**Rental three-axis desktop cartesian robot**

**Who needs it**
- A rental firm lends bench robots to contract manufacturers for dispensing, soldering, light routing and small assembly.
- Strangers set the units up, work them for two shifts a day and send them back dirty.

**What it must do**
- Travel: 250 mm front to back, 250 mm sideways, 100 mm vertical.
- Speed: 600 mm/s in the level directions, 250 mm/s vertically.
- Load: 10 kg of work with its fixture, 5 kg of tool.
- Return to a taught point within 0.02 mm, from the same side.
- Work and fixture up to 150 mm high clear everything but the tool.

**Size, mass and supply**
- At most 650 wide, 700 deep and 850 mm high, with knobs and cable loops.
- At most 35 kg, so that two people can lift it.
- 100 to 240 V single phase; 400 W for drives and controls.

**Rental life**
- 5,000 km of travel per axis between overhauls.
- Greasing without dismantling.
- One fitter with hand tools changes any axis, or a worn moving cable, within an hour.
- Flux fume, adhesive drips and routing dust are normal.

**Safety**
- Two-channel emergency stop to ISO 13850, with connections for a guard and a pendant.
- A loaded tool stays up when power goes.

**What it must fit**
- Fixture plates: four M5 screws at 128 wide x 100 deep, two 5 mm dowels 128 apart on the midline.
- Tools: four M5 screws at 42 wide x 52 high, two 3 mm dowels 42 apart on the midline.
- 16 inputs, 16 outputs, Ethernet, USB and RS-232.
- Renters add guards and feeders to its sides without drilling.

**Business**
- 200 a year.
- Works cost: at most €4,000.

The designer's answer:

Sizes are in mm. Masses of moving parts are estimates until the first unit is weighed.

**1. What each axis has to push**

I design for 5 m/s², which reaches 600 mm/s in 36 mm. Screw and rotor inertia are counted as extra mass.

| Axis | Load | Needed | Motor gives, rated |
|---|---|---|---|
| X, work | 10 kg + 1.4 kg table + 2.3 kg inertia | 14 x 5 = 70 N | 90 N |
| Y, sideways | 5 kg + 3.3 kg Z module + 1.2 kg inertia | 9.5 x 5 = 48 N | 90 N |
| Z, tool | 5.4 kg hanging, about 21 kg with inertia | 53 + 105 = 158 N | 181 N |

Rated thrust is torque x 2π x 0.9 / lead. Peak is three times that.

**2. Move the work, not the bridge**

The table runs front to back in the base. Y and Z ride on a fixed bridge. A moving bridge would put about 17 kg on X, plus inertia: some 96 N against 90 N. It would also need two guides kept in step. A single-column arm saves a column, but hangs Y and Z from one end.

**3. Room for a 150 high fixture**

The table top is 182.8 above the bench. The Z module's lower end is at 355.5, so 172.7 is free. In return, the tool face's centre stops 253 above the table at its lowest. Short tools need an extension or a tall fixture.

The Y module is 518.5 long and the columns stand 474 apart. I set it above the column tops, so that its motor passes over the left one with 1 to spare. The robot is then 560 wide without its handles.

**4. Screws and motors**

Belts are cheaper, but their stretch eats into the 0.02 mm, and their tension needs setting again between rentals. All axes use ball screws in line with the motors.

- X and Y: lead 20, 1,800 rpm, 100 W. Lead 10 would need 3,600 rpm from a 3,000 rpm motor.
- Z: lead 5, 3,000 rpm, 50 W. Lead 10 would halve the thrust to 90 N, of which 53 N only holds the load.
- The couplings carry 1.5 N m against a peak of 0.96 N m.
- An angular contact pair holds each screw at the motor end. The far end slides in its bearing as the screw warms.

The cost aim decides for C7 screws over ground ones. Their lead error affects absolute position, not the return to a taught point.

**5. Guides**

On Y, the tool alone brings 49 N x 0.121 m = 5.9 N m of roll, and about 8 N m with the Z module. Two size 15 blocks bear 90 N m. On X, 10 kg over the outer screw row brings 98 N x 0.064 m = 6.3 N m. One rail 42 wide, whose block bears about 300 N m, takes this with one milled seat, where two narrow rails would have to be set parallel.

**6. One slide for two axes**

Y and Z share one extruded body section, carriage, motor block, end plate and covers. Body, rail, screw and strips differ in length, the screws also in lead, and the motors in type. This serves the cost aim and cuts the firm's spares.

**7. A bridge that sags and twists little**

A 10 thick beam alone would sag 81 x 474³ / (48 x 69,000 x 9,500) = 0.27 mm under Y's moving load. A 12 x 66 upright on edge brings that to 0.009 mm. The pair still twists. About the upright, tool and Z module bring some 9 N m, half to each side: 4,500 x 237 / (26,000 x 76,000) = 0.0005 rad at mid-span, which lowers the tool by about 0.07 mm. Taught points include it. A box beam would be stiffer, but would need access holes for the slide's screws.

**8. A light base with true faces**

A casting would be heavier and need a large machining set-up. Folded sheet needs added pads for the columns. I use two extruded sides, two 6 thick cross plates and the X body as a spine. One die serves both sides, since the profile is turned end for end. A T-slot in each side takes accessories.

**9. Drips, fume and dust**

Y and Z have a stainless strip over their slot, held by magnets. X has a fixed arched cover that runs through the table with 1 clearance. Bellows would take up travel and tear. The cover sheds drips, but leaves a slit 9 high along each side for the table's web.

**10. Stops, cables and electrics**

- A two-channel relay cuts motor power and the supply that holds the Z brake open, so its spring closes it. The brake holds 0.3 N m; the load needs 53 x 0.005 / 2π = 0.042 N m.
- The Z cable, 8 across, runs in a chain of radius 51, or 6.4 diameters. It is a chain cable rated for 5.
- Each slide's lead ends in a plug outside it, so a slide comes off without rewiring, and the chain's cable is changed without opening a slide. That cable's other end is on the tray, which has to come down for it.
- Supplies of 350 W and 50 W, the relay, the controller and three like drive boards sit on a tray under the base.

**Making, at 200 a year**

- Extruded 6063: sides, columns, front panel, X body, X cover, table, slide bodies. Only working faces, openings and holes are machined.
- 6061: the slide carriages are sawn from a profile; beam, upright, Z plate, bearing blocks and X carriage are milled.
- Laser-cut sheet: tray, rear panel, cross plates, decks, and the bent cable arm.
- Moulded ABS: caps and the slides' covers, with 0.6° draft and walls of 2 to 2.5. Moulds are the hardest cost to recover at this volume; sharing the covers between Y and Z doubles the parts from each of those moulds.
- Bought: motors, screws, guides, bearings, couplings, supplies, relay, fan, chain, handles, switches and sockets.

**Assembly and service**

1. Build the three axes on the bench: core into body, bearings, coupling, motor, and on Y and Z the covers.
2. Screw the sides and the X module between the cross plates. Add X cover, front panel, corner caps, decks and rear panel.
3. Set columns, beam and upright on their pins and bolt them. Screw on the handles.
4. Lay the Y cable and fit the left column cap, since the Y motor will hang over it. Mount Y, the Z plate, Z, cable arm and chain. Lay the Z cable and fit the right column cap.
5. Plug in the tray while it hangs 150 low, lift it and screw it on. Add the feet last: they overlap its edge by 1, so they also come off first in service.

**Check against the brief**

The model below doesn't yet have the changes that I ask for under supply, greasing, change within an hour and dust. All four hold up its release.

- Travel: met, 250 x 250 x 100, with 2.5 of overtravel at each end.
- Speed: met by motor speed; Z has no speed margin.
- Payload: thrust suffices by calculation; bearings and acceleration to be tested.
- Return within 0.02 mm: to be tested. One encoder count is 0.002 mm on X and Y.
- Fixture height: met, 172.7.
- Size: met. 644 wide over the rear handles, 610 deep over stop knob and rear sockets, 770 high over the Z cable's loop.
- Mass: to be weighed; the model's pieces come to about 32.3 kg without cables. Under the base 21.8 is tight for hands. Fingers can be trapped there, and the bridge makes the robot top-heavy, so each side has one carrying handle ahead of the centre of mass and one behind it. By the model's masses that centre lies about 315 behind the sides' front ends and 215 above the bench. A rear handle ahead of the column would have its middle only 11 behind it. I let it reach over the column, on spacers that stand on the side: its middle is then 86 behind the centre of mass, which lies some 97 higher. The robot can lean back about 40° before it tips over the rear hands.
- Supply: met, 350 + 50 = 400 W of output. The mains draw is higher by the losses. At 100 V the 400 W alone are 4 A on a 5 A fuse, so draw and fuse have to be matched before release.
- 5,000 km: to be tested. I estimate 10,000 km for the slides' guides; X isn't calculated. Its guide, with offset fixtures, and all screws and their bearings have to be worked out first.
- Greasing: access is met on Y and Z through flush nipples; how the grease divides between nut and guide blocks has to be tested. Missed on X, whose cover must come off. Its ball nut and guide block need a grease feed that can be reached with the cover on; that both get enough has to be tested. A hole drilled in from the table's side can reach the screw, but how grease gets into the guide block, which the carriage covers from end to end, has still to be worked out.
- Change within an hour: to be tested. X is doubtful, since its rail is screwed from below and the tray must come down. I still have to find a quicker way to those screws.
- Dust: Y and Z to be tested. X is weak against airborne dust because of its slits. These must be closed around the table's web; sealing, wear and drag have to be tested. The web fills 7 of the slits' 9, which leaves a brush or lip no room to fold, so a higher slit or another kind of seal has to be worked out first. The tray's vents also let unfiltered air in over open boards: they need a filter, and a check that the fan still cools through it.
- Emergency stop: two channels, with guard and pendant in the loop; to be tested to ISO 13850.
- Tool stays up: met by brake torque, 0.3 against 0.042 N m.
- Fixture and tool patterns, sockets: met. The table has M5 at 128 x 100 and 5 mm dowel holes 128 apart, the tool face M5 at 42 x 52 and 3 mm holes 42 apart. A 37-way socket takes the 16 inputs and 16 outputs, a 9-way one RS-232; Ethernet and USB are in front.
- Accessories: met with turn-in nuts only, since the slots' ends are closed. They have to clear the handles.
- Works cost: not costed; parts, moulds and labour must be priced against the €4,000 before release. C7 screws, the shared slide parts and the single side profile serve it.

Other trade-offs:

- The tool's travel is centred 31 to the right of the table's middle and, at the tool face, 105 behind it. A tool that reaches forward makes up part of that; fixtures have to be offset for the rest.
- The bridge isn't a press: 50 N upward at the tool face moves it about 0.06 mm through the bridge alone.
- Tools that work more than 50 off their face need a lower peak thrust, whose value I have yet to work out.
- The Z motor with brake and encoder has to be a short type, 74 long.

design.py (build123d, millimetres) builds the pieces and their assembly, and ends with product, the parts list, where each made piece names the folder of its shop programs. Its other words: bodies: what moves as one, the first standing still; joins: how the copies of a body hold; joints: a tree, each at 0 in the pose drawn; flexible: thin and springy; stops: copies that meet at the end of a range; loops: pins that close a linkage; couples: gears, screws, belts and cables; cables: drawn only; order: each copy with the way it comes from, and how far; show: about six seconds of the product at work; bends: pressed aside as the other moves; carries: the load of its use; yearly: how many are made in a year; spec: the ratings, loads, sizes and flows of such a product; drives: what moves each axis; tools: tool points with their payload; unit: two parts of one bought reducer or screw. Part 1 of 4:

FILE: design.py
"""Three-axis desktop robot, 250 x 250 x 100: a table in the base, a cross slide on a fixed bridge, and a tool slide."""

import math
from dataclasses import dataclass
from functools import cache

from build123d import *


SIDES = (-1, 1)
UP, DOWN, RIGHT, LEFT, BACK, FRONT = (0, 0, 1), (0, 0, -1), (1, 0, 0), (-1, 0, 0), (0, 1, 0), (0, -1, 0)
PITCH = {2.5: 0.45, 3: 0.5, 4: 0.7, 5: 0.8, 6: 1, 8: 1.25}
CLEARANCE = {2.5: 2.9, 3: 3.4, 4: 4.5, 5: 5.5, 6: 6.6}
COUNTERBORE = {2.5: 4.8, 3: 6, 4: 8, 5: 9.5}
SINK = 2.24  # ISO 10642 head, in diameters
LEAD_IN, SPIGOT_LEAD_IN = 0.3, 0.5
DIAMOND_PLAY, DIAMOND_LAND = 0.04, 0.2  # a diamond pin's head, with lands of a fifth of its diameter, takes up 0.1 of pitch either way
DIAMOND_GRIP = 0.01  # of its p6 shank in an H7 hole
DRAFT, SHELL = 0.6, 2.5  # of the mouldings

# ---- Base
BASE_HALF, BASE_LENGTH, BASE_BOTTOM, DECK = 237, 524, 21.8, 150.8
SHOULDER_R, SIDE_WALL, SEAM_X, DECK_T = 22, 4, 126.5, 3
LEDGE = DECK - DECK_T
SLOT_Z = 50.5
DECK_SCREW_X, DECK_SCREW_YS = 114.4, range(12, BASE_LENGTH, 100)
FLANGE_T, FLANGE_X, SIDE_RIB = 8, 188, 18  # the sides' bottom flanges and upper ribs
SIDE_PORTS = [(205, 31), (225, 117.5), (134, 139.5)]  # where the cross plates are screwed on
CROSS_T, CROSS_HALF, CROSS_BOTTOM, CROSS_TOP = 6, 233, 23.5, 147.5
FOOT_X, FOOT_YS = 218, (19, BASE_LENGTH - 19)
TRAY_T, TRAY_HALF, TRAY_SCREW_X, TRAY_SCREW_YS = 1.5, 203, 194, (45, 190, 334, 479)
REAR_T, REAR_SCREWS = 1, [(s * x, z) for s in SIDES for x, z in ((215, 75), (64, 30), (170, 138))]

# ---- Front panel
PANEL_HALF, PANEL_WALL, PANEL_BOTTOM, PANEL_LEAN = 206, 3, 20.8, 27.5
PANEL_Y, CREASE_Z, STRIP_Z, CHIN_Y = -66.5, 56.3, 39.3, -45
BROW_Y = PANEL_Y + (DECK - CREASE_Z) * math.tan(math.radians(PANEL_LEAN))
SLOPE = Pos(0, PANEL_Y, CREASE_Z) * Rot(90 - PANEL_LEAN, 0, 0)  # x across, y up the slope, z out of it
PANEL_PORTS = [(-15.5, 133.6), (-58.8, 52.9), (-15.5, 25.8)]
PANEL_SCREWS = [(s * 100, z) for s in SIDES for z in (28.5, 133.6)]
WEDGE_T, CORNER_T = 9, 12
BUTTON_D, STOP_AT, START_AT, PURGE_AT = 22, (12.5, 47), (156, 69.5), (156, 24.5)
KEYPAD_AT, KEYPAD_SIZE, FILM_T = (77.5, 49.5), (82, 72), 0.5
WINDOW_AT, WINDOW = (61.5, 51), 29
KEY_D, KEYS, LAMPS = 11, [(105, 61.5), (105, 41)], [(88.8, 61.5), (88.8, 41)]
KEY_HOLE, LAMP_HOLE = KEY_D + 0.8, 3.6
BOARD_T, DISPLAY_SIZE, DISPLAY_GAP = 1.6, (76, 66), 10
DISPLAY_HOLES = [(a * 32.5, b * 27.5) for a in SIDES for b in SIDES]
PORT_AT, PORT_SIZE, PORT_GAP, PORT_HOLES = (-97.5, -41), (104, 36), 15, [(-46, 3), (46, 3)]
PORT_TOP = PANEL_BOTTOM + PANEL_WALL + PORT_GAP + BOARD_T
USB, LAN, PENDANT = (-130.5, 14, 7, 15), (-112, 16, 13.5, 21.5), (-75.5, 33.4, 10, 20)  # x, width, height, depth
PENDANT_LOCKS = 27.45  # MDR 20
# The sockets' legs and pegs: hole, pitch, way behind the mouth
PORT_LEGS = {USB: [(2.3, 13.14, 10.3)], LAN: [(3.25, 11.43, 10.9), (1.6, 15.49, 13.95)], PENDANT: [(2.8, PENDANT_LOCKS, 11.6)]}

# ---- Bridge
COLUMN_Y, COLUMN_HALF, COLUMN_W, COLUMN_WAIST, COLUMN_TOP, CAP_TOP = 461, 65, 40, 35, 426, 448
COLUMN_H = COLUMN_TOP - BASE_BOTTOM
COLUMN_BACK, COLUMN_WALL = 6, 2.5
COLUMN_BOLTS = [(-43, SLOT_Z), (0, SLOT_Z), (43, SLOT_Z), (-43, 117.5), (43, 117.5)]
COLUMN_PORTS = [(a, s * 20) for s in SIDES for a in (11, 24)]
COLUMN_DOWELS, COLUMN_TOP_DOWEL = [(s * 35, 117.5) for s in SIDES], (5, -11)
PLUG_D, PLUG_HEAD, PLUG_HEAD_T, PLUG_GRIP = 11, 12.6, 0.8, 0.3
CAP_SCREWS, FOOT_PLATE_T = [(20, -32.5), (20, 32.5)], 1
WAY_D, WAY_Z, WAY_Y, BUSH_Y = 30, 85, 45, 42  # cable ways through column, side and beam
# The centre of mass lies near y = 315. The rear handles reach over the columns, on spacers that pass through them and stand on the sides.
HANDLE_PITCH, HANDLE_Z, HANDLE_H, HANDLE_W, HANDLE_BAR, HANDLE_FOOT, HANDLE_SPACER_D = 120, 117.5, 45, 22, 12, 8, 11
HANDLE_YS = (170, COLUMN_Y - HANDLE_PITCH / 2)
BEAM_T, BEAM_FRONT, BEAM_TAB = 10, 412, 209
BEAM_TOP = COLUMN_TOP + BEAM_T
UPRIGHT_Y, UPRIGHT_T, UPRIGHT_TOP, UPRIGHT_HALF, UPRIGHT_SCREWS = 454, 12, 502, 236.5, range(-200, 201, 100)
UPRIGHT_DOWELS = (-150, 150)

# ---- The drive that all three axes share. In an axis' frame x runs away from the motor and z up from its mounting face
# An overrun at full speed and load brings 2.5 J (X) or 1.7 J (Y), and squeezes a bumper by 2.7 at most; nothing else meets before that.
OVERTRAVEL, BUMPER_T, BUMPER_D, SLIDE_BUMPER_W = 2.5, 5, 26, 18
MOTOR_X, MOTOR_W, MOTOR_R, MOTOR_PILOT, MOTOR_BOLT, MOTOR_SHAFT, SHAFT_LENGTH = -37, 40, 5, 30, 46 / 2 / math.sqrt(2), 8, 25
MOTOR_LENGTH, BRAKE_MOTOR_LENGTH, BRAKE_LENGTH, ENCODER_LENGTH, ENCODER_D = 62, 45, 20, 9, 16
COUPLING_X, COUPLING_LENGTH, HUB_LENGTH, DISC_BORE, CLAMP_Y, CLAMP_XS = -27.5, 26, 9, 10, 6.5, (-23, -6)
JOURNAL, BEARING_D, BEARING_W, BEARING_X, INNER_RING_D = 8, 19, 6, 6, 11.5
SHOULDER_X = BEARING_X + 2 * BEARING_W
# The outer rings stand proud of the motor block, even the narrowest pair, so that the retainer pinches them; its screws take 0.4 N m and thread locker.
SEAT_MOUTH = SHOULDER_X - 0.8
NUT_PLAY = 0.3  # a ball nut finds its own place in its seat before its screws are drawn tight
SPACER_LENGTH, CAVITY_D, CAVITY_X = 3, 23, 3.5
RETAINER_T, RETAINER_SIZE, RETAINER_BORE, RETAINER_SCREWS = 3, (31, 26), 13, [(a * 11.5, b * 8) for a in SIDES for b in SIDES]
TAIL_D, TAIL_BEARING_D, TAIL_BEARING_W = 6, 15, 5
TAIL_SEAT_D, TAIL_FLOAT = TAIL_BEARING_D + 0.03, 0.5
BLOCK_H, RAIL_X, RAIL_PITCH = 16, 22, 40
SENSOR_XS, SENSOR_SLOT, SENSOR_H = (4, 11), (13, 22), 9.2
FLAG_T, FLAG_W, FLAG_HOLES, FLAG_REACH = 0.8, 7, (20, 28), 9

# ---- Y and Z slide modules
Y_STROKE, Z_STROKE, Y_LEAD, Z_LEAD, HOME = 250, 100, 20, 5, 71
BODY_HALF, NECK_HALF, BODY_STEP, BODY_TOP, SLOT_HALF = 27, 19.3, 23, 46.7, 12
ROOM_HALF, ROOM_TOP, SLIDE_FLOOR, SLIDE_AXIS = 17.1, 44, 5, 30.5
SLIDE_SEAT, SLIDE_RAIL, SLIDE_SCREW, SLIDE_SENSOR_Y = 3, (15, 10), 12, 13
MAGNET_Y, MAGNET = 13.8, (2, 1)
MOUNT_Y, END_SCREWS = 23.5, [(s * 21.3, z) for s in SIDES for z in (7, 17)]
BLOCK_SCREWS, BLOCK_DOWELS = [(s * 21.3, 19.5) for s in SIDES], [(s * 21.3, 12) for s in SIDES]
END_STUD_X = 7  # the earthing screw on a body's step, from its far end
SLIDER_HALF, SLIDER_W, NOSE, TOOL_FACE, CARRIAGE_TOP, SLIDER_COVER_T = 42.5, 52, 16, 60, 57, 2
TOOL_X, TOOL_Y, PAD, COVER_SCREW_X = 26, 21, (13, 7.5), 13
CHANNEL_HALF, CHANNEL_FLOOR, HUMP_HALF, RAMP_FLOOR, CORE_HALF = 15.5, 53, 16, 46, 16.5
# Two MGN15C blocks a carriage bear 90 N m of roll; under the Z module and 5 kg at the tool face, 7.8 N m, they last 10,000 km.
# A tool that works more than 50 off that face needs the drives' peak thrust set lower.
GUIDE_XS, GUIDE_LENGTH, GUIDE_HOLES = (-21.4, 21.4), 42.1, [(a * 10, b * 12.5) for a in SIDES for b in SIDES]
GREASE_NOTCH, GREASE_Z, GREASE_Y = 1, 50, 9.2
NUT_D, NUT_BODY, NUT_FLANGE, NUT_NOSE, NUT_SCREWS = 22, 25, 6, 4, [(a * 12.5, b * 7) for a in SIDES for b in SIDES]
STRIP_W, STRIP_T, STRIP_RAMP, STRIP_SCREW_X, STRIP_SCREW_Y, CLAMP_SIZE, CLAMP_T = 30, 0.1, 40, 5, 8, (9, 30), 1.5
VISOR, VISOR_GAP = 3, 2  # the tips of the slider's noses pass over the strip clamps
END_T, END_SPIGOT = 9.5, 11
BLOCK_T, BLOCK_MID, FLARE_X, COVER_X, MOTOR_CAP_T = 13, 27.5, -28, -104, 13
COVER_NECK, COVER_W, COVER_R, COVER_MID, COVER_WALL, PILOT_T = 52.8, 51.2, 6, 28, 2, 2
COVER_CORNERS, TIE_ROD = [(a * 21, COVER_MID + b * 21) for a in SIDES for b in SIDES], 110
BOOT_Z, BOOT_D, LEAD_Z, OUTLET_X = 18, 10, 6.6, -109
Y_FRAME = Plane((-165, UPRIGHT_Y, 475), RIGHT, FRONT).location
Z_X = Y_FRAME.position.X + HOME
PLATE_T, PLATE_HALF, PLATE_BOTTOM, PLATE_TOP = 12, 32, 446.5, 591
PLATE_BACK = UPRIGHT_Y - TOOL_FACE
Z_FRAME = Plane((Z_X, PLATE_BACK - PLATE_T, 607), DOWN, FRONT).location
SLIDES = [Y_FRAME, Z_FRAME]
Y_MOUNTS, Z_MOUNTS = (27, 127, 227, 327, 352), (27, 127, 202)
Y_FIXED, Z_FIXED = (27, 127, 227, 352), (27, 87)  # the mounting holes that take screws
Y_DOWELS, Z_DOWELS, DOWEL_Y = (42, 337), (42, 137), 22

# ---- Cable arm and chain
ARM_T, ARM_R = 3, 4.5
ARM_TOP, ARM_FLANGE, ARM_SCREWS = 588, 28, [(-12, 570), (12, 570)]
ARM_KNEE_Y, ARM_END_X, ARM_END_Y = 469.5, 97, 528
TIE_MOUNTS = [(20, 437.5, 0), (21, 499, 90), (87, 497, 90)]  # x from the Z axis, y, turn
CHAIN_Y, CHAIN_W, CHAIN_H, CHAIN_R, CHEEK_T = 499, 46, 28, 51, 2.4
LINKS, LINK_PITCH, LINK_BEND, LINK_PIN = 11, 30, 35, 10
CHAIN_MOVING_X, CHAIN_FIXED_X, CHAIN_SCREWS = -48.6, 78, [(30, -8), (30, 8)]
BEAM_TIE_X, Y_TIE_AT = 152, (-190, 516)  # the saddles at the chain's fixed end and under the Y cable's plug
# An axis cable has 4 motor cores of 0.5 mm2 and 13 of 0.14 for encoder, sensor and brake, in screens of their own
# The one in the chain is a chain cable with a TPE jacket, rated for a moving bend of 5 diameters.
AXIS_CABLE, ON_SADDLE = 8, 9
AXIS_PLUG, AXIS_PLUG_FOOT, AXIS_PLUG_SCREWS = (42, 20, 18), 2.5, [(-25, 0), (25, 0)]  # where a module's lead ends
AXIS_PLUGS = [Plane((-205, UPRIGHT_Y + UPRIGHT_T, Y_FRAME.position.Z), RIGHT, BACK).location, Plane((Z_X - 21, 438, ARM_TOP), BACK, UP).location]
MOVING_END = Pos(CHAIN_MOVING_X, CHAIN_Y, ARM_TOP - ARM_T - CHAIN_H / 2)
FIXED_END = Pos(CHAIN_FIXED_X, CHAIN_Y, BEAM_TOP + CHAIN_H / 2) * Rot(180, 0, 0)

# ---- X axis: its motor lies at the back, sunk in the base
X_STROKE, X_LEAD, X_ORIGIN_Y, X_BOTTOM = 250, 20, 399.5, 102
X_FRAME = Plane((0, X_ORIGIN_Y, X_BOTTOM), FRONT, UP).location
X_REAR, X_FRONT, X_DECK = X_ORIGIN_Y - BASE_LENGTH, X_ORIGIN_Y, DECK - X_BOTTOM
X_HALF, X_WALL_TOP, X_COVER_HALF, X_SKIRT, X_EAVES, X_CROWN, X_GROOVE = 58, 54, 59, 63, 69.3, 76.5, 40
X_FLOOR, X_AXIS, X_RAIL, X_RAIL_LENGTH, X_SCREW, X_SENSOR_Y = 6.5, 38, (42, 9.5), 340, 16, 26
X_SEAT, X_PORTS = 6, [(s * 52, z) for s in SIDES for z in (7, 36)]
X_CAP_T, X_CAP_SCREW, X_PEG, PEG_SIZE = 11, 54.5, (47, 67.3), (3.6, 3.9)
TABLE_HALF, TABLE_LENGTH, TABLE_TOP, TABLE_LIP, TABLE_HOLE, TABLE_PITCH = 69, 120, 182.8 - X_BOTTOM, 50.5, 64, 50
TABLE_WEB, TABLE_WEB_T, TABLE_X, TABLE_SHIFT = 55, 7, 307.5, 8
X_HOME = TABLE_X + TABLE_SHIFT
X_CARRIAGE_HALF, X_CORE_HALF, X_FLANGE_HALF, X_FLANGE_T = 37, 30, 45, 10
X_GUIDE_HOLES, TABLE_SCREWS = [(a * 17.5, b * 22.5) for a in SIDES for b in SIDES], [(a * 25, b * 38) for a in SIDES for b in SIDES]
X_NUT_D, X_NUT_BODY, X_NUT_FLANGE, X_NUT_NOSE, X_NUT_SCREWS = 28, 34, 8, 6, [(a * 18, b * 9) for a in SIDES for b in SIDES]
X_END = X_HOME + OVERTRAVEL + X_CARRIAGE_HALF + X_NUT_FLANGE + X_NUT_NOSE + BUMPER_T
X_END_T, X_BLOCK_TOP, X_BLOCK_LOW, X_BLOCK_STEP = 12, 59, TABLE_WEB - 1, -13
X_TOE, X_TOE_TOP = 11, 18  # the end plate's toe, which takes the bumper's blow
X_BLOCK_FEET, X_END_FEET, X_TOE_FEET = ([(x, s * 13) for x in row for s in SIDES] for row in ((-14, 4), [X_END + X_END_T / 2], [X_END - X_END_T / 2]))
X_BLOCK_DOWELS, X_END_DOWELS = [(11, 0), (-28, 0)], [(X_END, s * 6) for s in SIDES]  # set both bearings in line with the rail
X_PIN_SHANK = 3  # in the thin floor the diamond pins are stepped, and stand on their shoulders

# ---- Electrics on the tray and the rear panel
BOARD_Z = BASE_BOTTOM - TRAY_T + 8
CONTROLLER_AT, CONTROLLER_SIZE, CONTROLLER_HOLES = (-95, 95), (170, 120), [(x, s * 55) for x in (-80, 0, 80) for s in SIDES]
DRIVES_AT, DRIVE_SIZE, DRIVE_HOLES = [(-108, 405), (-108, 315), (-108, 225)], (150, 70), [(x, s * 30) for x in (-70, 25, 70) for s in SIDES]
# A board's sockets: reference, pins, x, y, turn
DRIVE_TERMINALS, DRIVE_SOCKETS = [("J1", 3, 67, 14, 90), ("J2", 4, 67, -10, 90)], [("J3", 8, -67, 0, 90), ("J4", 4, -45, 29, 0), ("J5", 4, -45, -29, 0), ("J6", 6, -20, 29, 0)]
CONTROLLER_TERMINALS = [("J1", 2, 77, 35, 90)]
# No two of the controller's sockets have the same number of pins, so that no lead fits a wrong one.
CONTROLLER_SOCKETS = [("J2", 4, -62, 53, 0), ("J3", 8, 55, -53, 0), ("J4", 12, -40, -53, 0), ("J6", 5, 78, 5, 90), ("J7", 3, 55, 53, 0), ("J8", 7, 78, -25, 90), ("J9", 2, -78, 25, 90)]
CONTROLLER_HEADER, DISPLAY_SOCKET, PORT_SOCKETS = ("J5", 40, -5, 44, 0), ("J1", 8, 0, -26, 0), [("J4", 12, 0, 12, 0), ("J5", 4, 30, 12, 0)]
MOTOR_SUPPLY_AT, MOTOR_SUPPLY_SIZE, MOTOR_SUPPLY_HOLES = (125, 335), (115, 215, 30), [(a * 25, b * 75) for a in SIDES for b in SIDES]
LOGIC_SUPPLY_AT, LOGIC_SUPPLY_SIZE, LOGIC_SUPPLY_HOLES = (135, 140), (82, 99, 30), [(0, -27.5), (0, 27.5)]
RELAY_AT, RELAY_SIZE, RELAY_HOLES = (45, 120), (30, 70, 40), [(0, -25), (0, 25)]
HARNESS_TIES = [(-22, 350), (-11, 295), (12, 250)]
EARTH_AT, REAR_EARTH_AT, VENTS = (70, 480), (88, 50), [(x, 45) for x in range(10, 171, 10)]
INLET_AT, INLET_SIZE, FAN_AT, FAN_W, FAN_PITCH, FAN_T = (130, 80), (28, 48), (-130, 80), 60, 50, 25
# D-sub 37 and 9 to IEC 60807-3: the panel's cut-out, the shell's width, and the pitch of the 4-40 jack posts
IO_AT, IO_SIZE, SERIAL_AT, SERIAL_SIZE, DSUB_H = (0, 78), (59.1, 54.8, 63.5), (0, 54), (20.5, 16.3, 25), 11.4
POST_D, POST_PITCH, POST_H, DSUB_FLANGE = 2.85, 0.635, 5, 4
GUARD_AT, GUARD_SIZE = (38, 54), (17, 11)
SOCKET_FLANGE, LUG_T, WASHER_T, SMALL_WASHER_T, BOLT_WASHER_T = 3, 0.8, 0.5, 0.4, 0.7


# ---------------------------------------------------------------- features
@dataclass(frozen=True)
class Holes:
    """Like holes: their mouths, the way in, diameter and depth. A tapped or reamed blind hole is drilled deeper than it is finished."""

    at: list
    along: tuple
    d: float
    depth: float
    kind: str = "drilled"  # or tapped, reamed, milled, bored
    through: bool = False
    sink: float = 0
    counterbore: tuple = (0, 0)
    pilot: float = 0  # depth of a tap's core hole, if it isn't the usual one
    draft: float = 0

    @property
    def core(self):
        return {"tapped": round(self.d - PITCH.get(self.d, 0), 2), "reamed": self.d - 0.2}.get(self.kind, self.d)

    @property
    def drilled(self):
        return self.pilot or self.depth + (0 if self.through else {"tapped": 3 * PITCH.get(self.d, 0), "reamed": 1}.get(self.kind, 0))

    def seats(self, below=0):
        """Where a screw's head, or a pin, sits in each hole."""
        return [Plane(Vector(p) + Vector(self.along) * (self.counterbore[1] + below), z_dir=-Vector(self.along)).location for p in self.at]


def tapped(at, along, m, depth, **more):
    return Holes(at, along, m, depth, "tapped", **more)


def reamed(at, along, d, depth, **more):
    return Holes(at, along, d, depth, "reamed", sink=d + 2 * LEAD_IN, **more)


def plain(at, along, m, wall):
    return Holes(at, along, CLEARANCE[m], wall, through=True)


def countersunk(at, along, m, wall, **more):
    return Holes(at, along, CLEARANCE[m], wall, through=True, sink=SINK * m, **more)


def counterbored(at, along, m, wall, head, **more):
    return Holes(at, along, CLEARANCE[m], wall, through=True, counterbore=(COUNTERBORE[m], head), **more)


def bored(at, along, d, depth):
    return Holes([at], along, d, depth, "bored", sink=d + 2 * LEAD_IN)


def revolved(profile):
    """A round solid about Z from its (radius, z) outline."""
    return Solid.revolve(Face(Wire.make_polygon([(r, 0, z) for r, z in profile])), 360, Axis.Z)


def hole_shapes(holes):
    shapes = []
    for h in holes.values():
        r, (wide, head), slant = h.d / 2, h.counterbore, math.tan(math.radians(h.draft))
        mouth = r + slant * (h.depth - head)
        if head:
            side = [(wide / 2 + slant * head, 0), (wide / 2, -head), (mouth, -head)]
        else:
            side = [(h.sink / 2, 0), (mouth, mouth - h.sink / 2)] if h.sink else [(mouth, 0)]
        side.append((r, -h.depth))
        if h.drilled > h.depth:
            side += [(h.core / 2, -h.depth), (h.core / 2, -h.drilled)]
        point = 0 if h.through or h.kind in ("milled", "bored") else h.core / 2 * math.tan(math.radians(31))
        tool = revolved([(0, 0), *side, (0, -h.drilled - point)])
        shapes += [tool.moved(Plane(p, z_dir=-Vector(h.along)).location) for p in h.at]
    return shapes


def drill(holes):
    """Cuts a table of holes from the piece that is being built."""
    if holes:
        add(hole_shapes(holes), mode=Mode.SUBTRACT)


def outline(corners):
    """A face through corners (x, y), or (x, y, radius) where they are rounded."""
    points = [c[:2] for c in corners]
    turning = sum(a[0] * b[1] - b[0] * a[1] for a, b in zip(points, points[1:] + points[:1]))
    with BuildSketch() as face:
        Polygon(*(points if turning > 0 else points[::-1]), align=None)
        for x, y, radius in (c for c in corners if len(c) == 3):
            fillet(face.vertices().sort_by_distance((x, y, 0))[0], radius)
    return face.sketch


def both(half):
    """Corners of the right half, and their mirror image."""
    return [*half, *((-c[0], *c[1:]) for c in reversed(half))]


def on_x(x, points):
    return [(x, y, z) for y, z in points]


def on_y(y, points):
    return [(x, y, z) for x, z in points]


def on_z(z, points):
    return [(x, y, z) for x, y in points]


def around(centre, points):
    return [(centre[0] + a, centre[1] + b) for a, b in points]


def block(x, y, z, mode=Mode.ADD):
    """Adds a block between limits."""
    add(Solid.make_box(x[1] - x[0], y[1] - y[0], z[1] - z[0], Plane((x[0], y[0], z[0]))), mode=mode)


def rod(start, along, d, length, mode=Mode.ADD):
    add(Solid.make_cylinder(d / 2, length, Plane(start, z_dir=along)), mode=mode)


def drafted(face, way, length, mode=Mode.ADD):
    """Extrudes a face of a moulding, narrowing the way it goes."""
    face = face.faces()[0]
    extrude(face if face.normal_at().dot(Vector(way)) > 0 else -face, length, taper=DRAFT, mode=mode)


def boss(root, way, d, length):
    """A moulded post, d across at its free end."""
    add(Solid.make_cone(d / 2 + length * math.tan(math.radians(DRAFT)), d / 2, length, Plane(root, z_dir=way)))


def flat(face, thickness, holes=None, plane=Plane.XY):
    """A plate of one outline, with its holes."""
    with BuildPart() as plate:
        extrude(plane * face, thickness, dir=plane.z_dir)
        drill(holes or {})
    return plate.part


def mirrored(holes):
    flip = lambda p: (-p[0], p[1], p[2])
    return {name: Holes(**{**vars(h), "at": [flip(p) for p in h.at], "along": flip(h.along)}) for name, h in holes.items()}


# ---------------------------------------------------------------- base
@cache
def side_section():
    """The right side: shoulder, T-slot, ledge for the deck. All inside is."""
    x, w, b = BASE_HALF, SIDE_WALL, BASE_BOTTOM
    slot = [(x, SLOT_Z - 3.3), (x - 2.5, SLOT_Z - 3.3), (x - 2.5, SLOT_Z - 5.5), (x - 7.5, SLOT_Z - 5.5), (x - 7.5, SLOT_Z + 5.5), (x - 2.5, SLOT_Z + 5.5), (x - 2.5, SLOT_Z + 3.3), (x, SLOT_Z + 3.3)]
    top = [(x, DECK, SHOULDER_R), (SEAM_X, DECK), (SEAM_X, LEDGE), (108, LEDGE, 0.5), (108, LEDGE - 6, 1), (128.5, LEDGE - 6, 2), (128.5, 134, 3), (139.5, 134, 3), (139.5, DECK - w, 2), (x - w, DECK - w, SHOULDER_R - w)]
    ribs = [(x - w, 124, 2), (x - SIDE_RIB, 124, 2), (x - SIDE_RIB, 111, 2), (x - w, 111, 2), (x - w, SLOT_Z + 8.5, 2), (x - 19, SLOT_Z + 8.5, 2), (x - 19, SLOT_Z - 8.5, 2), (x - w, SLOT_Z - 8.5, 2)]
    flange = [(x - w, b + FLANGE_T, 2), (210.5, b + FLANGE_T, 2), (210.5, 36.5, 3), (199.5, 36.5, 3), (199.5, b + FLANGE_T, 2), (FLANGE_X, b + FLANGE_T, 1), (FLANGE_X, b, 0.5)]
    return Plane.XZ * outline([(x, b, 1), *slot, *top, *ribs, *flange])


SIDE_HOLES = {
    "upper column bolts": tapped([(BASE_HALF, COLUMN_Y + y, z) for y, z in COLUMN_BOLTS if z != SLOT_Z], LEFT, 6, SIDE_RIB, through=True),
    "lower column bolts": tapped([(BASE_HALF - 7.5, COLUMN_Y + y, z) for y, z in COLUMN_BOLTS if z == SLOT_Z], LEFT, 6, 11.5, through=True),
    "column dowels": reamed([(BASE_HALF, COLUMN_Y + y, z) for y, z in COLUMN_DOWELS], LEFT, 5, 7.5),
    "handle screws": tapped([(BASE_HALF, y + s * HANDLE_PITCH / 2, HANDLE_Z) for y in HANDLE_YS for s in SIDES], LEFT, 6, SIDE_RIB, through=True),
    "cable way": Holes([(BASE_HALF, COLUMN_Y + BUSH_Y, WAY_Z)], LEFT, WAY_D, SIDE_WALL, "milled", True),
    "deck screws": tapped([(DECK_SCREW_X, y, LEDGE) for y in DECK_SCREW_YS], DOWN, 4, 6, through=True),
    "tray screws": tapped([(TRAY_SCREW_X, y, BASE_BOTTOM) for y in TRAY_SCREW_YS], UP, 4, FLANGE_T, through=True),
    "feet": tapped([(FOOT_X, y, BASE_BOTTOM) for y in FOOT_YS], UP, 8, FLANGE_T, through=True),
    "front ports": tapped(on_y(0, SIDE_PORTS), BACK, 5, 11.5),
    "rear ports": tapped(on_y(BASE_LENGTH, SIDE_PORTS), FRONT, 5, 11.5),
}


@cache
def make_right_side():
    with BuildPart() as side:
        extrude(side_section(), BASE_LENGTH, dir=BACK)
        drill(SIDE_HOLES)
    return side.part


def make_left_side():
    return mirror(make_right_side(), Plane.YZ)


def cross_plate_face():
    """Joins the sides and carries the X axis, at the front and at the back. The X motor is drawn out through its notch."""
    notch = [(MOTOR_W / 2 + 4, CROSS_TOP, 2), (MOTOR_W / 2 + 4, X_BOTTOM + X_AXIS - MOTOR_W / 2 - 3, 4)]
    face = outline(both([(CROSS_HALF, CROSS_BOTTOM, 2), (CROSS_HALF, CROSS_TOP, 18), *notch]))
    windows = [outline([(s * 70, 37, 6), (s * 192, 37, 6), (s * 192, 126, 6), (s * 70, 126, 6)]) for s in SIDES]
    return face - windows - outline(both([(58, 37, 6), (58, 99, 6)]))


CROSS_PLANE = Plane.XZ
CROSS_HOLES = {
    "frame screws": countersunk(on_y(-CROSS_T, [(s * x, z) for s in SIDES for x, z in SIDE_PORTS] + around((0, X_BOTTOM), X_PORTS)), BACK, 5, CROSS_T),
    "panel screws": plain(on_y(0, PANEL_SCREWS), FRONT, 4, CROSS_T),
    "rear panel screws": tapped(on_y(-CROSS_T, REAR_SCREWS), BACK, 4, CROSS_T, through=True),
}


def make_cross_plate():
    return flat(cross_plate_face(), CROSS_T, CROSS_HOLES, CROSS_PLANE)


def deck_face():
    return outline([(X_HALF + 0.3, 0), (SEAM_X - 0.3, 0), (SEAM_X - 0.3, BASE_LENGTH), (X_HALF + 0.3, BASE_LENGTH)])


DECK_HOLES = {"screws": countersunk([(DECK_SCREW_X, y, DECK_T) for y in DECK_SCREW_YS], DOWN, 4, DECK_T)}


def make_deck_panel():
    return flat(deck_face(), DECK_T, DECK_HOLES)


STANDOFFS = around(CONTROLLER_AT, CONTROLLER_HOLES) + [p for at in DRIVES_AT for p in around(at, DRIVE_HOLES)]
TRAY_HOLES = {
    "screws": plain([(s * TRAY_SCREW_X, y, 0) for s in SIDES for y in TRAY_SCREW_YS], UP, 4, TRAY_T),
    "motor supply": plain(on_z(0, around(MOTOR_SUPPLY_AT, MOTOR_SUPPLY_HOLES)), UP, 4, TRAY_T),
    "logic supply": plain(on_z(0, around(LOGIC_SUPPLY_AT, LOGIC_SUPPLY_HOLES)), UP, 3, TRAY_T),
    "relay": plain(on_z(0, around(RELAY_AT, RELAY_HOLES)), UP, 3, TRAY_T),
    "tie mounts": plain(on_z(0, HARNESS_TIES), UP, 3, TRAY_T),
    "standoffs": Holes(on_z(0, STANDOFFS), UP, 4.2, TRAY_T, through=True),
    "earth stud": Holes(on_z(0, [EARTH_AT]), UP, 4, TRAY_T, through=True),
}


def tray_face():
    """Carries the electrics, and lets the cooling air in."""
    with BuildSketch() as face:
        with Locations((0, BASE_LENGTH / 2)):
            RectangleRounded(2 * TRAY_HALF, BASE_LENGTH, 3)
        with Locations(*VENTS):
            SlotOverall(50, 4, rotation=90, mode=Mode.SUBTRACT)
    return face.sketch


def make_tray():
    return flat(tray_face(), TRAY_T, TRAY_HOLES)


def dsub_face(width, height):
    lean = height * math.tan(math.radians(10))
    return outline(both([(width / 2 - lean, -height / 2, 2), (width / 2, height / 2, 2)]))


def rear_panel_face():
    """Fan grille, mains inlet, guard terminal and two D-sub cut-outs. Its edge lies on the cross plate."""
    dsubs = [Pos(*at) * (dsub_face(wide, DSUB_H) + SlotCenterToCenter(pitch, 3.2)) for at, (wide, _, pitch) in ((IO_AT, IO_SIZE), (SERIAL_AT, SERIAL_SIZE))]
    rim = outline(both([(CROSS_HALF - 0.5, CROSS_BOTTOM + 0.5, 2), (CROSS_HALF - 0.5, CROSS_TOP - 0.5, 17.5)]))
    with BuildSketch() as face:
        add(rim)
        add(dsubs, mode=Mode.SUBTRACT)
        for rise in range(-24, 25, 6):
            with Locations((FAN_AT[0], FAN_AT[1] + rise)):
                SlotOverall(2 * round(math.sqrt(28**2 - rise**2)), 4, mode=Mode.SUBTRACT)
        for at, size in ((INLET_AT, INLET_SIZE), (GUARD_AT, GUARD_SIZE)):
            with Locations(at):
                RectangleRounded(*size, 1, mode=Mode.SUBTRACT)
    return face.sketch


def dsub_screws(size):
    return [(s * size[2] / 2, 0) for s in SIDES]


FAN_HOLES, INLET_HOLES, GUARD_HOLES = [(a * FAN_PITCH / 2, b * FAN_PITCH / 2) for a in SIDES for b in SIDES], [(-20, 0), (20, 0)], [(-13, 0), (13, 0)]
REAR_PLANE = Plane.XZ.offset(-REAR_T)
REAR_HOLES = {
    "screws": plain(on_y(REAR_T, REAR_SCREWS + around(FAN_AT, FAN_HOLES)), FRONT, 4, REAR_T),
    "sockets": plain(on_y(REAR_T, around(INLET_AT, INLET_HOLES) + around(GUARD_AT, GUARD_HOLES)), FRONT, 3, REAR_T),
    "earth stud": Holes(on_y(REAR_T, [REAR_EARTH_AT]), FRONT, 4, REAR_T, through=True),
}


def make_rear_panel():
    return flat(rear_panel_face(), REAR_T, REAR_HOLES, REAR_PLANE)


# ---------------------------------------------------------------- front panel
PANEL_SKIN = [(BROW_Y, DECK, 5), (PANEL_Y, CREASE_Z, 5), (PANEL_Y, STRIP_Z, 5), (CHIN_Y, PANEL_BOTTOM, 5)]


@cache
def panel_section():
    """Three ribs inside take the screws."""
    lean, w = math.radians(PANEL_LEAN), PANEL_WALL
    inner = lambda z: PANEL_Y + w / math.cos(lean) + (z - CREASE_Z) * math.tan(lean)
    bottom = [(-CROSS_T, PANEL_BOTTOM), (-CROSS_T, 33, 1), (-19.5, 33, 2), (-19.5, PANEL_BOTTOM + w, 1), (CHIN_Y + 1.1, PANEL_BOTTOM + w, 2), (PANEL_Y + w, STRIP_Z + 1.4, 2)]
    middle = [(PANEL_Y + w, 49, 1), (-55, 49, 2), (-55, 57, 2), (inner(57), 57, 0.5)]
    top = [(inner(129.5), 129.5, 2), (-CROSS_T, 129.5, 1), (-CROSS_T, LEDGE), (0, LEDGE), (0, DECK)]
    cell = outline([(inner(LEDGE), LEDGE, 2), (-9, LEDGE, 1), (-9, 137.5, 1), (inner(137.5), 137.5, 1)])
    return Plane.YZ * (outline([*PANEL_SKIN, *bottom, *middle, *top]) - cell)


def on_slope(points, out=0):
    return [tuple((SLOPE * Pos(x, y, out)).position) for x, y in points]


INTO_SLOPE = tuple(-Plane(SLOPE).z_dir)
PANEL_HOLES = {
    "buttons": Holes(on_slope([STOP_AT, START_AT, PURGE_AT]), INTO_SLOPE, BUTTON_D + 0.3, PANEL_WALL, "milled", True),  # IEC 60947-5-1, 22.3
    "keys": Holes(on_slope(KEYS), INTO_SLOPE, KEY_HOLE, PANEL_WALL, "milled", True),
    "lamps": Holes(on_slope(LAMPS), INTO_SLOPE, LAMP_HOLE, PANEL_WALL, through=True),
    "display screws": countersunk(on_slope(around(KEYPAD_AT, DISPLAY_HOLES)), INTO_SLOPE, 3, PANEL_WALL),
    "port screws": countersunk(on_z(PANEL_BOTTOM, around(PORT_AT, PORT_HOLES)), UP, 3, PANEL_WALL),
    "frame screws": tapped(on_y(-CROSS_T, PANEL_SCREWS), FRONT, 4, 7.5),
    "left ports": tapped(on_x(-PANEL_HALF, PANEL_PORTS), RIGHT, 3, 8),
    "right ports": tapped(on_x(PANEL_HALF, PANEL_PORTS), LEFT, 3, 8),
}
SOCKET_DEPTH = 12.5


def window_face(play=0.0):
    return Pos(*WINDOW_AT) * RectangleRounded(WINDOW - play, WINDOW - play, 3.5 - play / 2)


def socket_openings():
    return [Plane.XZ.offset(-PANEL_Y) * Pos(x, PORT_TOP + h / 2) * RectangleRounded(w + 0.6, h + 0.6, 1.6) for x, w, h, _ in (USB, LAN, PENDANT)]


def make_front_panel():
    window, openings = SLOPE * window_face(), socket_openings()
    with BuildPart() as panel:
        extrude(panel_section(), PANEL_HALF, both=True)
        extrude(window, PANEL_WALL, dir=INTO_SLOPE, mode=Mode.SUBTRACT)
        for opening in openings:
            extrude(opening, SOCKET_DEPTH, dir=BACK, mode=Mode.SUBTRACT)
        drill(PANEL_HOLES)
    return panel.part


CORNER_HOLES = {"screws": counterbored(on_x(PANEL_HALF + WEDGE_T, PANEL_PORTS), LEFT, 3, WEDGE_T, 5.5, draft=DRAFT)}


def corner_skin(inset):
    """A wedge that closes the front panel, and a shoulder that closes the side and hides the cross plate."""
    outer, top, low = BASE_HALF + 1 - inset, DECK + 0.5 - inset, PANEL_BOTTOM + 0.8 * inset
    lean = math.radians(PANEL_LEAN)
    slope = lambda z: PANEL_Y + inset / math.cos(lean) + (z - CREASE_Z) * math.tan(lean)
    nose = [(slope(DECK - inset), DECK - inset), (PANEL_Y + inset, CREASE_Z - inset * math.tan(lean / 2)), (PANEL_Y + inset, STRIP_Z + 0.4 * inset), (CHIN_Y + 0.5 * inset, low)]
    wedge = Plane.YZ.offset(PANEL_HALF) * outline([*((*corner, 5 - inset) for corner in nose), (inset, low), (inset, DECK - inset)])
    side = Plane.YZ.offset(PANEL_HALF) * outline([(inset - CORNER_T, low), (inset, low), (inset, top), (inset - CORNER_T, top)])
    front = Plane.XZ.offset(-inset) * outline([(PANEL_HALF - 1, low - 1), (outer, low - 1), (outer, top - 0.2, SHOULDER_R + 1 - inset), (PANEL_HALF - 1, top + 0.1)])
    with BuildPart() as skin:
        extrude(front, CORNER_T, dir=FRONT)
        chamfer([e for e in skin.edges().group_by(Axis.Y)[0] if e.center().X > PANEL_HALF and e.center().Z > low], 2.2 - 0.6 * inset)
        drafted(side, RIGHT, BASE_HALF + 2 - PANEL_HALF, Mode.INTERSECT)
        drafted(wedge, RIGHT, WEDGE_T - inset)
    return skin.part


@cache
def make_right_corner_cap():
    skin, room = corner_skin(0), corner_skin(SHELL)
    with BuildPart() as cap:
        add(skin)
        add(room, mode=Mode.SUBTRACT)
        for y, z in PANEL_PORTS:
            boss((PANEL_HALF + WEDGE_T - 1, y, z), LEFT, 8.2, WEDGE_T - 1)
        drill(CORNER_HOLES)
    return cap.part


def make_left_corner_cap():
    return mirror(make_right_corner_cap(), Plane.YZ)


def keypad_openings():
    return [window_face(), *(Pos(*p) * Circle(KEY_HOLE / 2) for p in KEYS), *(Pos(*p) * Circle(LAMP_HOLE / 2) for p in LAMPS)]


def overlay_face():
    buttons = [Pos(*p) * Circle(BUTTON_D / 2 + 0.3) for p in (STOP_AT, START_AT, PURGE_AT)]
    return Pos(0, 50) * RectangleRounded(2 * PANEL_HALF - 1, 96, 1) - buttons - keypad_openings()


def keypad_face():
    return Pos(*KEYPAD_AT) * RectangleRounded(*KEYPAD_SIZE, 5) - keypad_openings()


def make_overlay():
    return flat(overlay_face(), FILM_T)


def make_keypad():
    return flat(keypad_face(), FILM_T)


def make_display_window():
    return flat(window_face(0.2), PANEL_WALL)


# ---------------------------------------------------------------- bridge
@cache
def column_skin(inset=0.0):
    """Seen from above, from its inner face: round at front and back, waisted between."""
    w, h = COLUMN_W - inset, COLUMN_HALF - inset
    half = [(inset, h), (w, h - 2.5, 17 - inset), (w, 39, 30 - inset)]
    return outline([*((x, -y, *r) for x, y, *r in half), (COLUMN_WAIST - 1.2 - inset, 0, 100 + inset), *reversed(half)])


@cache
def column_section():
    """Three cells, four screw ports on two webs, and a rib for the beam's dowel."""
    cells = column_skin(COLUMN_WALL) & Pos(COLUMN_BACK + COLUMN_W / 2, 0) * Rectangle(COLUMN_W, 2 * COLUMN_HALF)
    webs = [Pos(COLUMN_W / 2, y) * Rectangle(COLUMN_W, 3) for y in (-20, 20)] + [Pos(x + math.copysign(5, x - COLUMN_W / 2), y) * RectangleRounded(20, 10, 4) for x, y in COLUMN_PORTS]
    webs.append(Pos(0, COLUMN_TOP_DOWEL[1] - 2) * RectangleRounded(4 * COLUMN_TOP_DOWEL[0], 14, 3))
    lines = [Pos(0, y) * Rectangle(1, 1) for y in (-31, 9.5)]
    return column_skin() - (cells - webs) - lines - [Pos(*p) * Circle(2.5) for p in COLUMN_PORTS]


def plug_seat(y):
    """The floor of a plug's spot face, in the column's flank or its waist."""
    return (COLUMN_W if y else COLUMN_WAIST) - 1


COLUMN_HOLES = {
    **{f"{name} spot faces": Holes([(COLUMN_W + 1, y, z - BASE_BOTTOM) for y, z in COLUMN_BOLTS if abs(y) == row], LEFT, PLUG_HEAD + 0.4, COLUMN_W + 1 - plug_seat(row), "milled") for name, row in (("flank", COLUMN_BOLTS[2][0]), ("waist", 0))},
    "dowels": reamed([(0, y, z - BASE_BOTTOM) for y, z in COLUMN_DOWELS], RIGHT, 5, COLUMN_BACK, through=True),
    "top dowel": reamed(on_z(COLUMN_H, [COLUMN_TOP_DOWEL]), DOWN, 4, 7.5, pilot=7.5),
    "plugs": Holes([(COLUMN_W + 1, y, z - BASE_BOTTOM) for y, z in COLUMN_BOLTS], LEFT, PLUG_D, 11, "milled", True),
    # The handle's spacer passes both walls, and clears the rib for the beam's dowel.
    "outer handle way": Holes([(COLUMN_W + 1, 0, HANDLE_Z - BASE_BOTTOM)], LEFT, HANDLE_SPACER_D + 0.5, 11, "milled", True),
    "inner handle way": Holes([(COLUMN_BACK, 0, HANDLE_Z - BASE_BOTTOM)], LEFT, HANDLE_SPACER_D + 0.5, COLUMN_BACK, "milled", True),
    "lower bolts": plain([(COLUMN_BACK, y, z - BASE_BOTTOM) for y, z in COLUMN_BOLTS if z == SLOT_Z], LEFT, 6, COLUMN_BACK),
    "upper bolts": plain([(COLUMN_BACK, y, z - BASE_BOTTOM) for y, z in COLUMN_BOLTS if z != SLOT_Z], LEFT, 6, COLUMN_BACK),
    "cable ways": Holes([(0, s * BUSH_Y, WAY_Z - BASE_BOTTOM) for s in SIDES], RIGHT, WAY_D, COLUMN_BACK, "milled", True),
    "top ports": tapped(on_z(COLUMN_H, COLUMN_PORTS), DOWN, 6, 12),
    "bottom ports": tapped(on_z(0, COLUMN_PORTS[1::2]), UP, 6, 11),
}
COLUMNS = [Pos(BASE_HALF, COLUMN_Y, BASE_BOTTOM), Pos(-BASE_HALF, COLUMN_Y, BASE_BOTTOM) * Rot(0, 0, 180)]


def make_column():
    return flat(column_section(), COLUMN_H, COLUMN_HOLES)


FOOT_PLATE_HOLES = {"screws": plain(on_z(0, COLUMN_PORTS[1::2]), UP, 6, FOOT_PLATE_T)}


def make_column_foot_plate():
    return flat(column_skin(), FOOT_PLATE_T, FOOT_PLATE_HOLES)


CAP_H, TONGUE_HALF, TONGUE_END = CAP_TOP - COLUMN_TOP, 57, 32
CAP_HOLES = {"screws": countersunk(on_z(CAP_H, CAP_SCREWS), DOWN, 4, CAP_H - BEAM_T, draft=DRAFT)}


def column_cap_skin(inset):
    """Its top rounds off toward the front and the back."""
    plan, crown = column_skin(inset), Plane.YZ.offset(-1) * outline(both([(COLUMN_HALF + 0.5 - inset, -1), (COLUMN_HALF + 0.5 - inset, CAP_H - inset, 13 - inset)]))
    with BuildPart() as skin:
        drafted(plan, UP, CAP_H - inset)
        fillet([e for e in skin.edges().group_by(Axis.Z)[-1] if e.center().X > inset + 1], 1 if inset else 3)
        extrude(crown, COLUMN_W + 3, dir=RIGHT, mode=Mode.INTERSECT)
    return skin.part


def column_cap_room(hand):
    """With a notch for the beam, and one at the back for the axis cable."""
    room, half = column_cap_skin(SHELL), TONGUE_HALF + 3.5
    notches = [outline(both([(half + 0.2, 0), (half, BEAM_T + 0.2)])), Pos(hand * WAY_Y, 0) * outline(both([(6.3, 0), (6, CAP_H - 5)]))]
    with BuildPart() as hollow:
        add(room)
        for notch in notches:
            extrude(Plane.YZ.offset(-1) * notch, SHELL + 5, dir=RIGHT)
    return hollow.part


def column_cap(hand):
    """Covers the beam's end and its bolts."""
    skin, room = column_cap_skin(0), column_cap_room(hand)
    with BuildPart() as cap:
        add(skin)
        add(room, mode=Mode.SUBTRACT)
        for x, y in CAP_SCREWS:
            boss((x, y, CAP_H - 1), DOWN, 9.5, CAP_H - BEAM_T - 1)
        drill(CAP_HOLES)
    return cap.part


def make_right_column_cap():
    return column_cap(1)


def make_left_column_cap():
    return column_cap(-1)


def at_columns(points):
    return [(s * (BASE_HALF + a), COLUMN_Y + s * b) for s in SIDES for a, b in points]


def beam_ways():
    """Slots that lead the cables into the columns."""
    return [Pos(s * (BASE_HALF - 3), COLUMN_Y + WAY_Y) * SlotOverall(62, 12) for s in SIDES]


def beam_face():
    x, y, h = BASE_HALF, COLUMN_Y, COLUMN_HALF
    tongue = [(x - 0.2, y - h), (x - 0.2, y - TONGUE_HALF, 3.2), (x + TONGUE_END, y - TONGUE_HALF, 10), (x + TONGUE_END, y + TONGUE_HALF, 10), (x - 0.2, y + TONGUE_HALF, 3.2), (x - 0.2, y + h)]
    return outline(both([(BEAM_TAB, BEAM_FRONT, 4), (BEAM_TAB, y - h, 1), *tongue])) - beam_ways()


BEAM_HOLES = {
    "column bolts": plain(on_z(BEAM_T, at_columns(COLUMN_PORTS)), DOWN, 6, BEAM_T),
    "column dowels": reamed(on_z(BEAM_T, at_columns([COLUMN_TOP_DOWEL])), DOWN, 4, BEAM_T, through=True),
    "upright dowels": reamed([(x, UPRIGHT_Y + UPRIGHT_T / 2, BEAM_T) for x in UPRIGHT_DOWELS], DOWN, 5, 6.5),
    "cap screws": tapped(on_z(BEAM_T, at_columns(CAP_SCREWS)), DOWN, 4, BEAM_T, through=True),
    "chain screws": tapped(on_z(BEAM_T, [*around((CHAIN_FIXED_X, CHAIN_Y), CHAIN_SCREWS), (BEAM_TIE_X, CHAIN_Y), Y_TIE_AT]), DOWN, 3, 6),
    "upright screws": countersunk([(x, UPRIGHT_Y + UPRIGHT_T / 2, 0) for x in UPRIGHT_SCREWS], UP, 5, BEAM_T),
}


def make_beam():
    return flat(beam_face(), BEAM_T, BEAM_HOLES)


def plug_screws(axis_plug, piece_at):
    return [tuple(round(v, 3) for v in (axis_plug * Pos(*p)).position - Vector(piece_at)) for p in AXIS_PLUG_SCREWS]


UPRIGHT_HOLES = {
    "beam dowels": reamed([(x, UPRIGHT_T / 2, 0) for x in UPRIGHT_DOWELS], UP, 5, 7.5),
    "module dowels": reamed([(Y_FRAME.position.X + x, 0, Y_FRAME.position.Z - BEAM_TOP + DOWEL_Y) for x in Y_DOWELS], BACK, 4, 6.5),
    "plug screws": tapped(plug_screws(AXIS_PLUGS[0], (0, UPRIGHT_Y, BEAM_TOP)), FRONT, 3, 6.5),
    "beam screws": tapped([(x, UPRIGHT_T / 2, 0) for x in UPRIGHT_SCREWS], UP, 5, 11.5),
    "module screws": plain([(Y_FRAME.position.X + x, UPRIGHT_T, Y_FRAME.position.Z - BEAM_TOP + s * MOUNT_Y) for x in Y_FIXED for s in SIDES], FRONT, 4, UPRIGHT_T),
}


def make_upright():
    with BuildPart() as upright:
        block((-UPRIGHT_HALF, UPRIGHT_HALF), (0, UPRIGHT_T), (0, UPRIGHT_TOP - BEAM_TOP))
        drill(UPRIGHT_HOLES)
    return upright.part


# The Z plate and the arm are built about the Z axis' centre line, on the Y slider's face.
PLATE_AT = Pos(Z_X, PLATE_BACK, 0)
PLATE_HOLES = {
    "slider screws": counterbored([(a * TOOL_X, -PLATE_T, Y_FRAME.position.Z + b * TOOL_Y) for a in SIDES for b in SIDES], BACK, 5, PLATE_T, 5.5),
    "dowels": reamed([(0, 0, Y_FRAME.position.Z + s * TOOL_Y) for s in SIDES], FRONT, 3, 5.5),
    "module screws": counterbored([(s * MOUNT_Y, 0, Z_FRAME.position.Z - x) for x in Z_FIXED for s in SIDES], FRONT, 4, PLATE_T, 4.5),
    "module dowels": reamed([(DOWEL_Y, -PLATE_T, Z_FRAME.position.Z - x) for x in Z_DOWELS], BACK, 4, 6.5),
    "arm screws": tapped(on_y(0, ARM_SCREWS), FRONT, 4, 8, pilot=9.6),
}


def make_z_plate():
    with BuildPart() as plate:
        block((-PLATE_HALF, PLATE_HALF), (-PLATE_T, 0), (PLATE_BOTTOM, PLATE_TOP))
        drill(PLATE_HOLES)
    return plate.part


def arm_face():
    """The arm's top, from where its bend ends."""
    h, knee, end = PLATE_HALF, ARM_KNEE_Y - PLATE_BACK, ARM_END_Y - PLATE_BACK
    return outline([(-h, ARM_R + ARM_T), (h, ARM_R + ARM_T), (h, knee, 2), (ARM_END_X, knee, 2), (ARM_END_X, end, 2), (-10, end, 5), (-h, end - 26, 5)])


ARM_HOLES = {
    "tie mounts": tapped([(x, y - PLATE_BACK, ARM_TOP) for x, y, _ in TIE_MOUNTS], DOWN, 3, ARM_T, through=True),
    "chain screws": tapped(on_z(ARM_TOP, around((CHAIN_MOVING_X - Z_X, CHAIN_Y - PLATE_BACK), CHAIN_SCREWS)), DOWN, 3, ARM_T, through=True),
    "plug screws": tapped(plug_screws(AXIS_PLUGS[1], PLATE_AT.position), DOWN, 3, ARM_T, through=True),
    "plate screws": plain(on_y(ARM_T, ARM_SCREWS), FRONT, 4, ARM_T),
}

def make_cable_arm():
    t, r, low = ARM_T, ARM_R, ARM_TOP - ARM_FLANGE
    bend = outline([(0, low), (t, low), (t, ARM_TOP - t, r), (r + t + 1, ARM_TOP - t), (r + t + 1, ARM_TOP), (0, ARM_TOP, r + t)])
    top = Plane.XY.offset(ARM_TOP - t) * arm_face()
    with BuildPart() as arm:
        extrude(Plane.YZ * bend, PLATE_HALF, both=True)
        extrude(top, t, dir=UP)
        drill(ARM_HOLES)
    return arm.part


# ---------------------------------------------------------------- the drive that all axes share
def motor_block_holes(axis):
    """Pilot, coupling room and bearing seat in line, and the screws round them."""
    corners = [(a * MOTOR_BOLT, b * MOTOR_BOLT) for a in SIDES for b in SIDES]
    return {
        "coupling room": Holes([(MOTOR_X, 0, axis)], RIGHT, CAVITY_D, CAVITY_X - MOTOR_X, "milled"),
        "motor pilot": bored((MOTOR_X, 0, axis), RIGHT, MOTOR_PILOT + 0.02, 3),
        "motor screws": tapped(on_x(MOTOR_X, around((0, axis), corners)), RIGHT, 4, 8.5),
        "shoulder": Holes([(SEAT_MOUTH, 0, axis)], LEFT, 16.5, SEAT_MOUTH - CAVITY_X, "milled", True),
        "bearing seat": bored((SEAT_MOUTH, 0, axis), LEFT, BEARING_D, SEAT_MOUTH - BEARING_X),
        "retainer screws": tapped(on_x(SEAT_MOUTH, around((0, axis), RETAINER_SCREWS)), LEFT, 3, 7.5),
    }


def retainer_face():
    return RectangleRounded(*RETAINER_SIZE, 2) - Circle(RETAINER_BORE / 2)


RETAINER_HOLES = {"screws": countersunk(on_z(RETAINER_T, RETAINER_SCREWS), DOWN, 3, RETAINER_T)}


def make_retainer():
    return flat(retainer_face(), RETAINER_T, RETAINER_HOLES)


SPACER_BORE = JOURNAL + 0.05


def make_bearing_spacer():
    with BuildPart() as spacer:
        rod((0, 0, 0), UP, INNER_RING_D, SPACER_LENGTH)
        chamfer(spacer.edges().filter_by(GeomType.CIRCLE), LEAD_IN)
        rod((0, 0, 0), UP, SPACER_BORE, SPACER_LENGTH, Mode.SUBTRACT)
    return spacer.part


def bumper_face(screw):
    """On a slide its sides are cut back for the sensor's flag."""
    ring = Circle(BUMPER_D / 2) - Circle(screw / 2 + 0.5)
    return ring & Rectangle(SLIDE_BUMPER_W, 2 * BUMPER_D) if screw == SLIDE_SCREW else ring


def make_slide_bumper():
    return flat(bumper_face(SLIDE_SCREW), BUMPER_T)


def make_x_bumper():
    return flat(bumper_face(X_SCREW), BUMPER_T)


FLAG_TOP, FLAG_BLADE = FLAG_HOLES[1] + 4, (SENSOR_H - FLAG_T) / 2
FLAG_SCREWS = {"screws": plain([(-FLAG_T, 0, z) for z in FLAG_HOLES], RIGHT, 2.5, FLAG_T)}


def make_sensor_flag():
    """Hangs from a carriage's end face (x = 0); heights count from the body's floor."""
    t, z = FLAG_T, FLAG_BLADE
    section = Plane.XZ * outline([(0, FLAG_TOP), (-t, FLAG_TOP), (-t, z + t, t), (-FLAG_REACH, z + t), (-FLAG_REACH, z), (0, z, 2 * t)])
    with BuildPart() as flag:
        extrude(section, FLAG_W / 2, both=True)
        drill(FLAG_SCREWS)
    return flag.part


# ---------------------------------------------------------------- Y and Z slide modules
def body_length(stroke):
    return stroke + 2 * HOME


def rail_length(stroke):
    return stroke + 100


def rail_screws(length):
    count = (length - 20) // RAIL_PITCH + 1
    return [RAIL_X + length / 2 + (k - (count - 1) / 2) * RAIL_PITCH for k in range(count)]


@cache
def slide_section():
    a, b, deep = MAGNET_Y + MAGNET[0] / 2, MAGNET_Y - MAGNET[0] / 2, BODY_TOP - MAGNET[1]
    outside = [(BODY_HALF, 0, 0.5), (BODY_HALF, BODY_STEP, 1), (NECK_HALF, BODY_STEP, 4), (NECK_HALF, BODY_TOP, 1.5)]
    lip = [(a, BODY_TOP), (a, deep), (b, deep), (b, BODY_TOP), (SLOT_HALF, BODY_TOP), (SLOT_HALF, ROOM_TOP)]
    return Plane.YZ * outline(both([*outside, *lip, (ROOM_HALF, ROOM_TOP, 0.5), (ROOM_HALF, SLIDE_FLOOR, 0.5)]))


def slide_holes(stroke, mounts, fixed, dowels):
    holes = {
        "rail screws": countersunk([(x, 0, 0) for x in rail_screws(rail_length(stroke))], UP, 4, SLIDE_SEAT),
        "sensor screws": countersunk([(x, SLIDE_SENSOR_Y, 0) for x in SENSOR_XS], UP, 2.5, SLIDE_FLOOR),
        "mounting holes": tapped([(x, s * MOUNT_Y, 0) for x in mounts for s in SIDES], UP, 4, 10, through=True, pilot=BODY_STEP + 1.2),
        "mounting dowels": reamed([(x, DOWEL_Y, 0) for x in dowels], UP, 4, 6.5),
        "earthing screw": tapped([(body_length(stroke) - END_STUD_X, MOUNT_Y, BODY_STEP + 1)], DOWN, 2.5, 4.7, pilot=5.4, counterbore=(5, 1)),
        "block screws": tapped(on_x(0, BLOCK_SCREWS), RIGHT, 4, 9.5),
        "block dowels": reamed(on_x(0, BLOCK_DOWELS), RIGHT, 3, 6, pilot=6),
        "end screws": tapped(on_x(body_length(stroke), END_SCREWS), LEFT, 3, 7.5),
        "end dowels": reamed(on_x(body_length(stroke), BLOCK_DOWELS), LEFT, 3, 6, pilot=6),
    }
    if blind := [x for x in fixed if x not in mounts]:
        holes["blind mounting holes"] = tapped([(x, s * MOUNT_Y, 0) for x in blind for s in SIDES], UP, 4, 10)
    return holes


Y_HOLES, Z_HOLES = slide_holes(Y_STROKE, Y_MOUNTS, Y_FIXED, Y_DOWELS), slide_holes(Z_STROKE, Z_MOUNTS, Z_FIXED, Z_DOWELS)


def seat_half(rail):
    return rail[0] / 2 + 0.05


def slide_body(stroke, holes):
    length, half = body_length(stroke), seat_half(SLIDE_RAIL)
    with BuildPart() as body:
        extrude(slide_section(), length, dir=RIGHT)
        block((0, length), (-half, half), (SLIDE_SEAT, SLIDE_FLOOR), Mode.SUBTRACT)
        drill(holes)
    return body.part


def make_y_body():
    return slide_body(Y_STROKE, Y_HOLES)


def make_z_body():
    return slide_body(Z_STROKE, Z_HOLES)


GUIDE_TOP = SLIDE_SEAT + BLOCK_H
CORE_BOTTOM, NUT_RELIEF_TOP = GUIDE_TOP - 1.5, GUIDE_TOP + 2
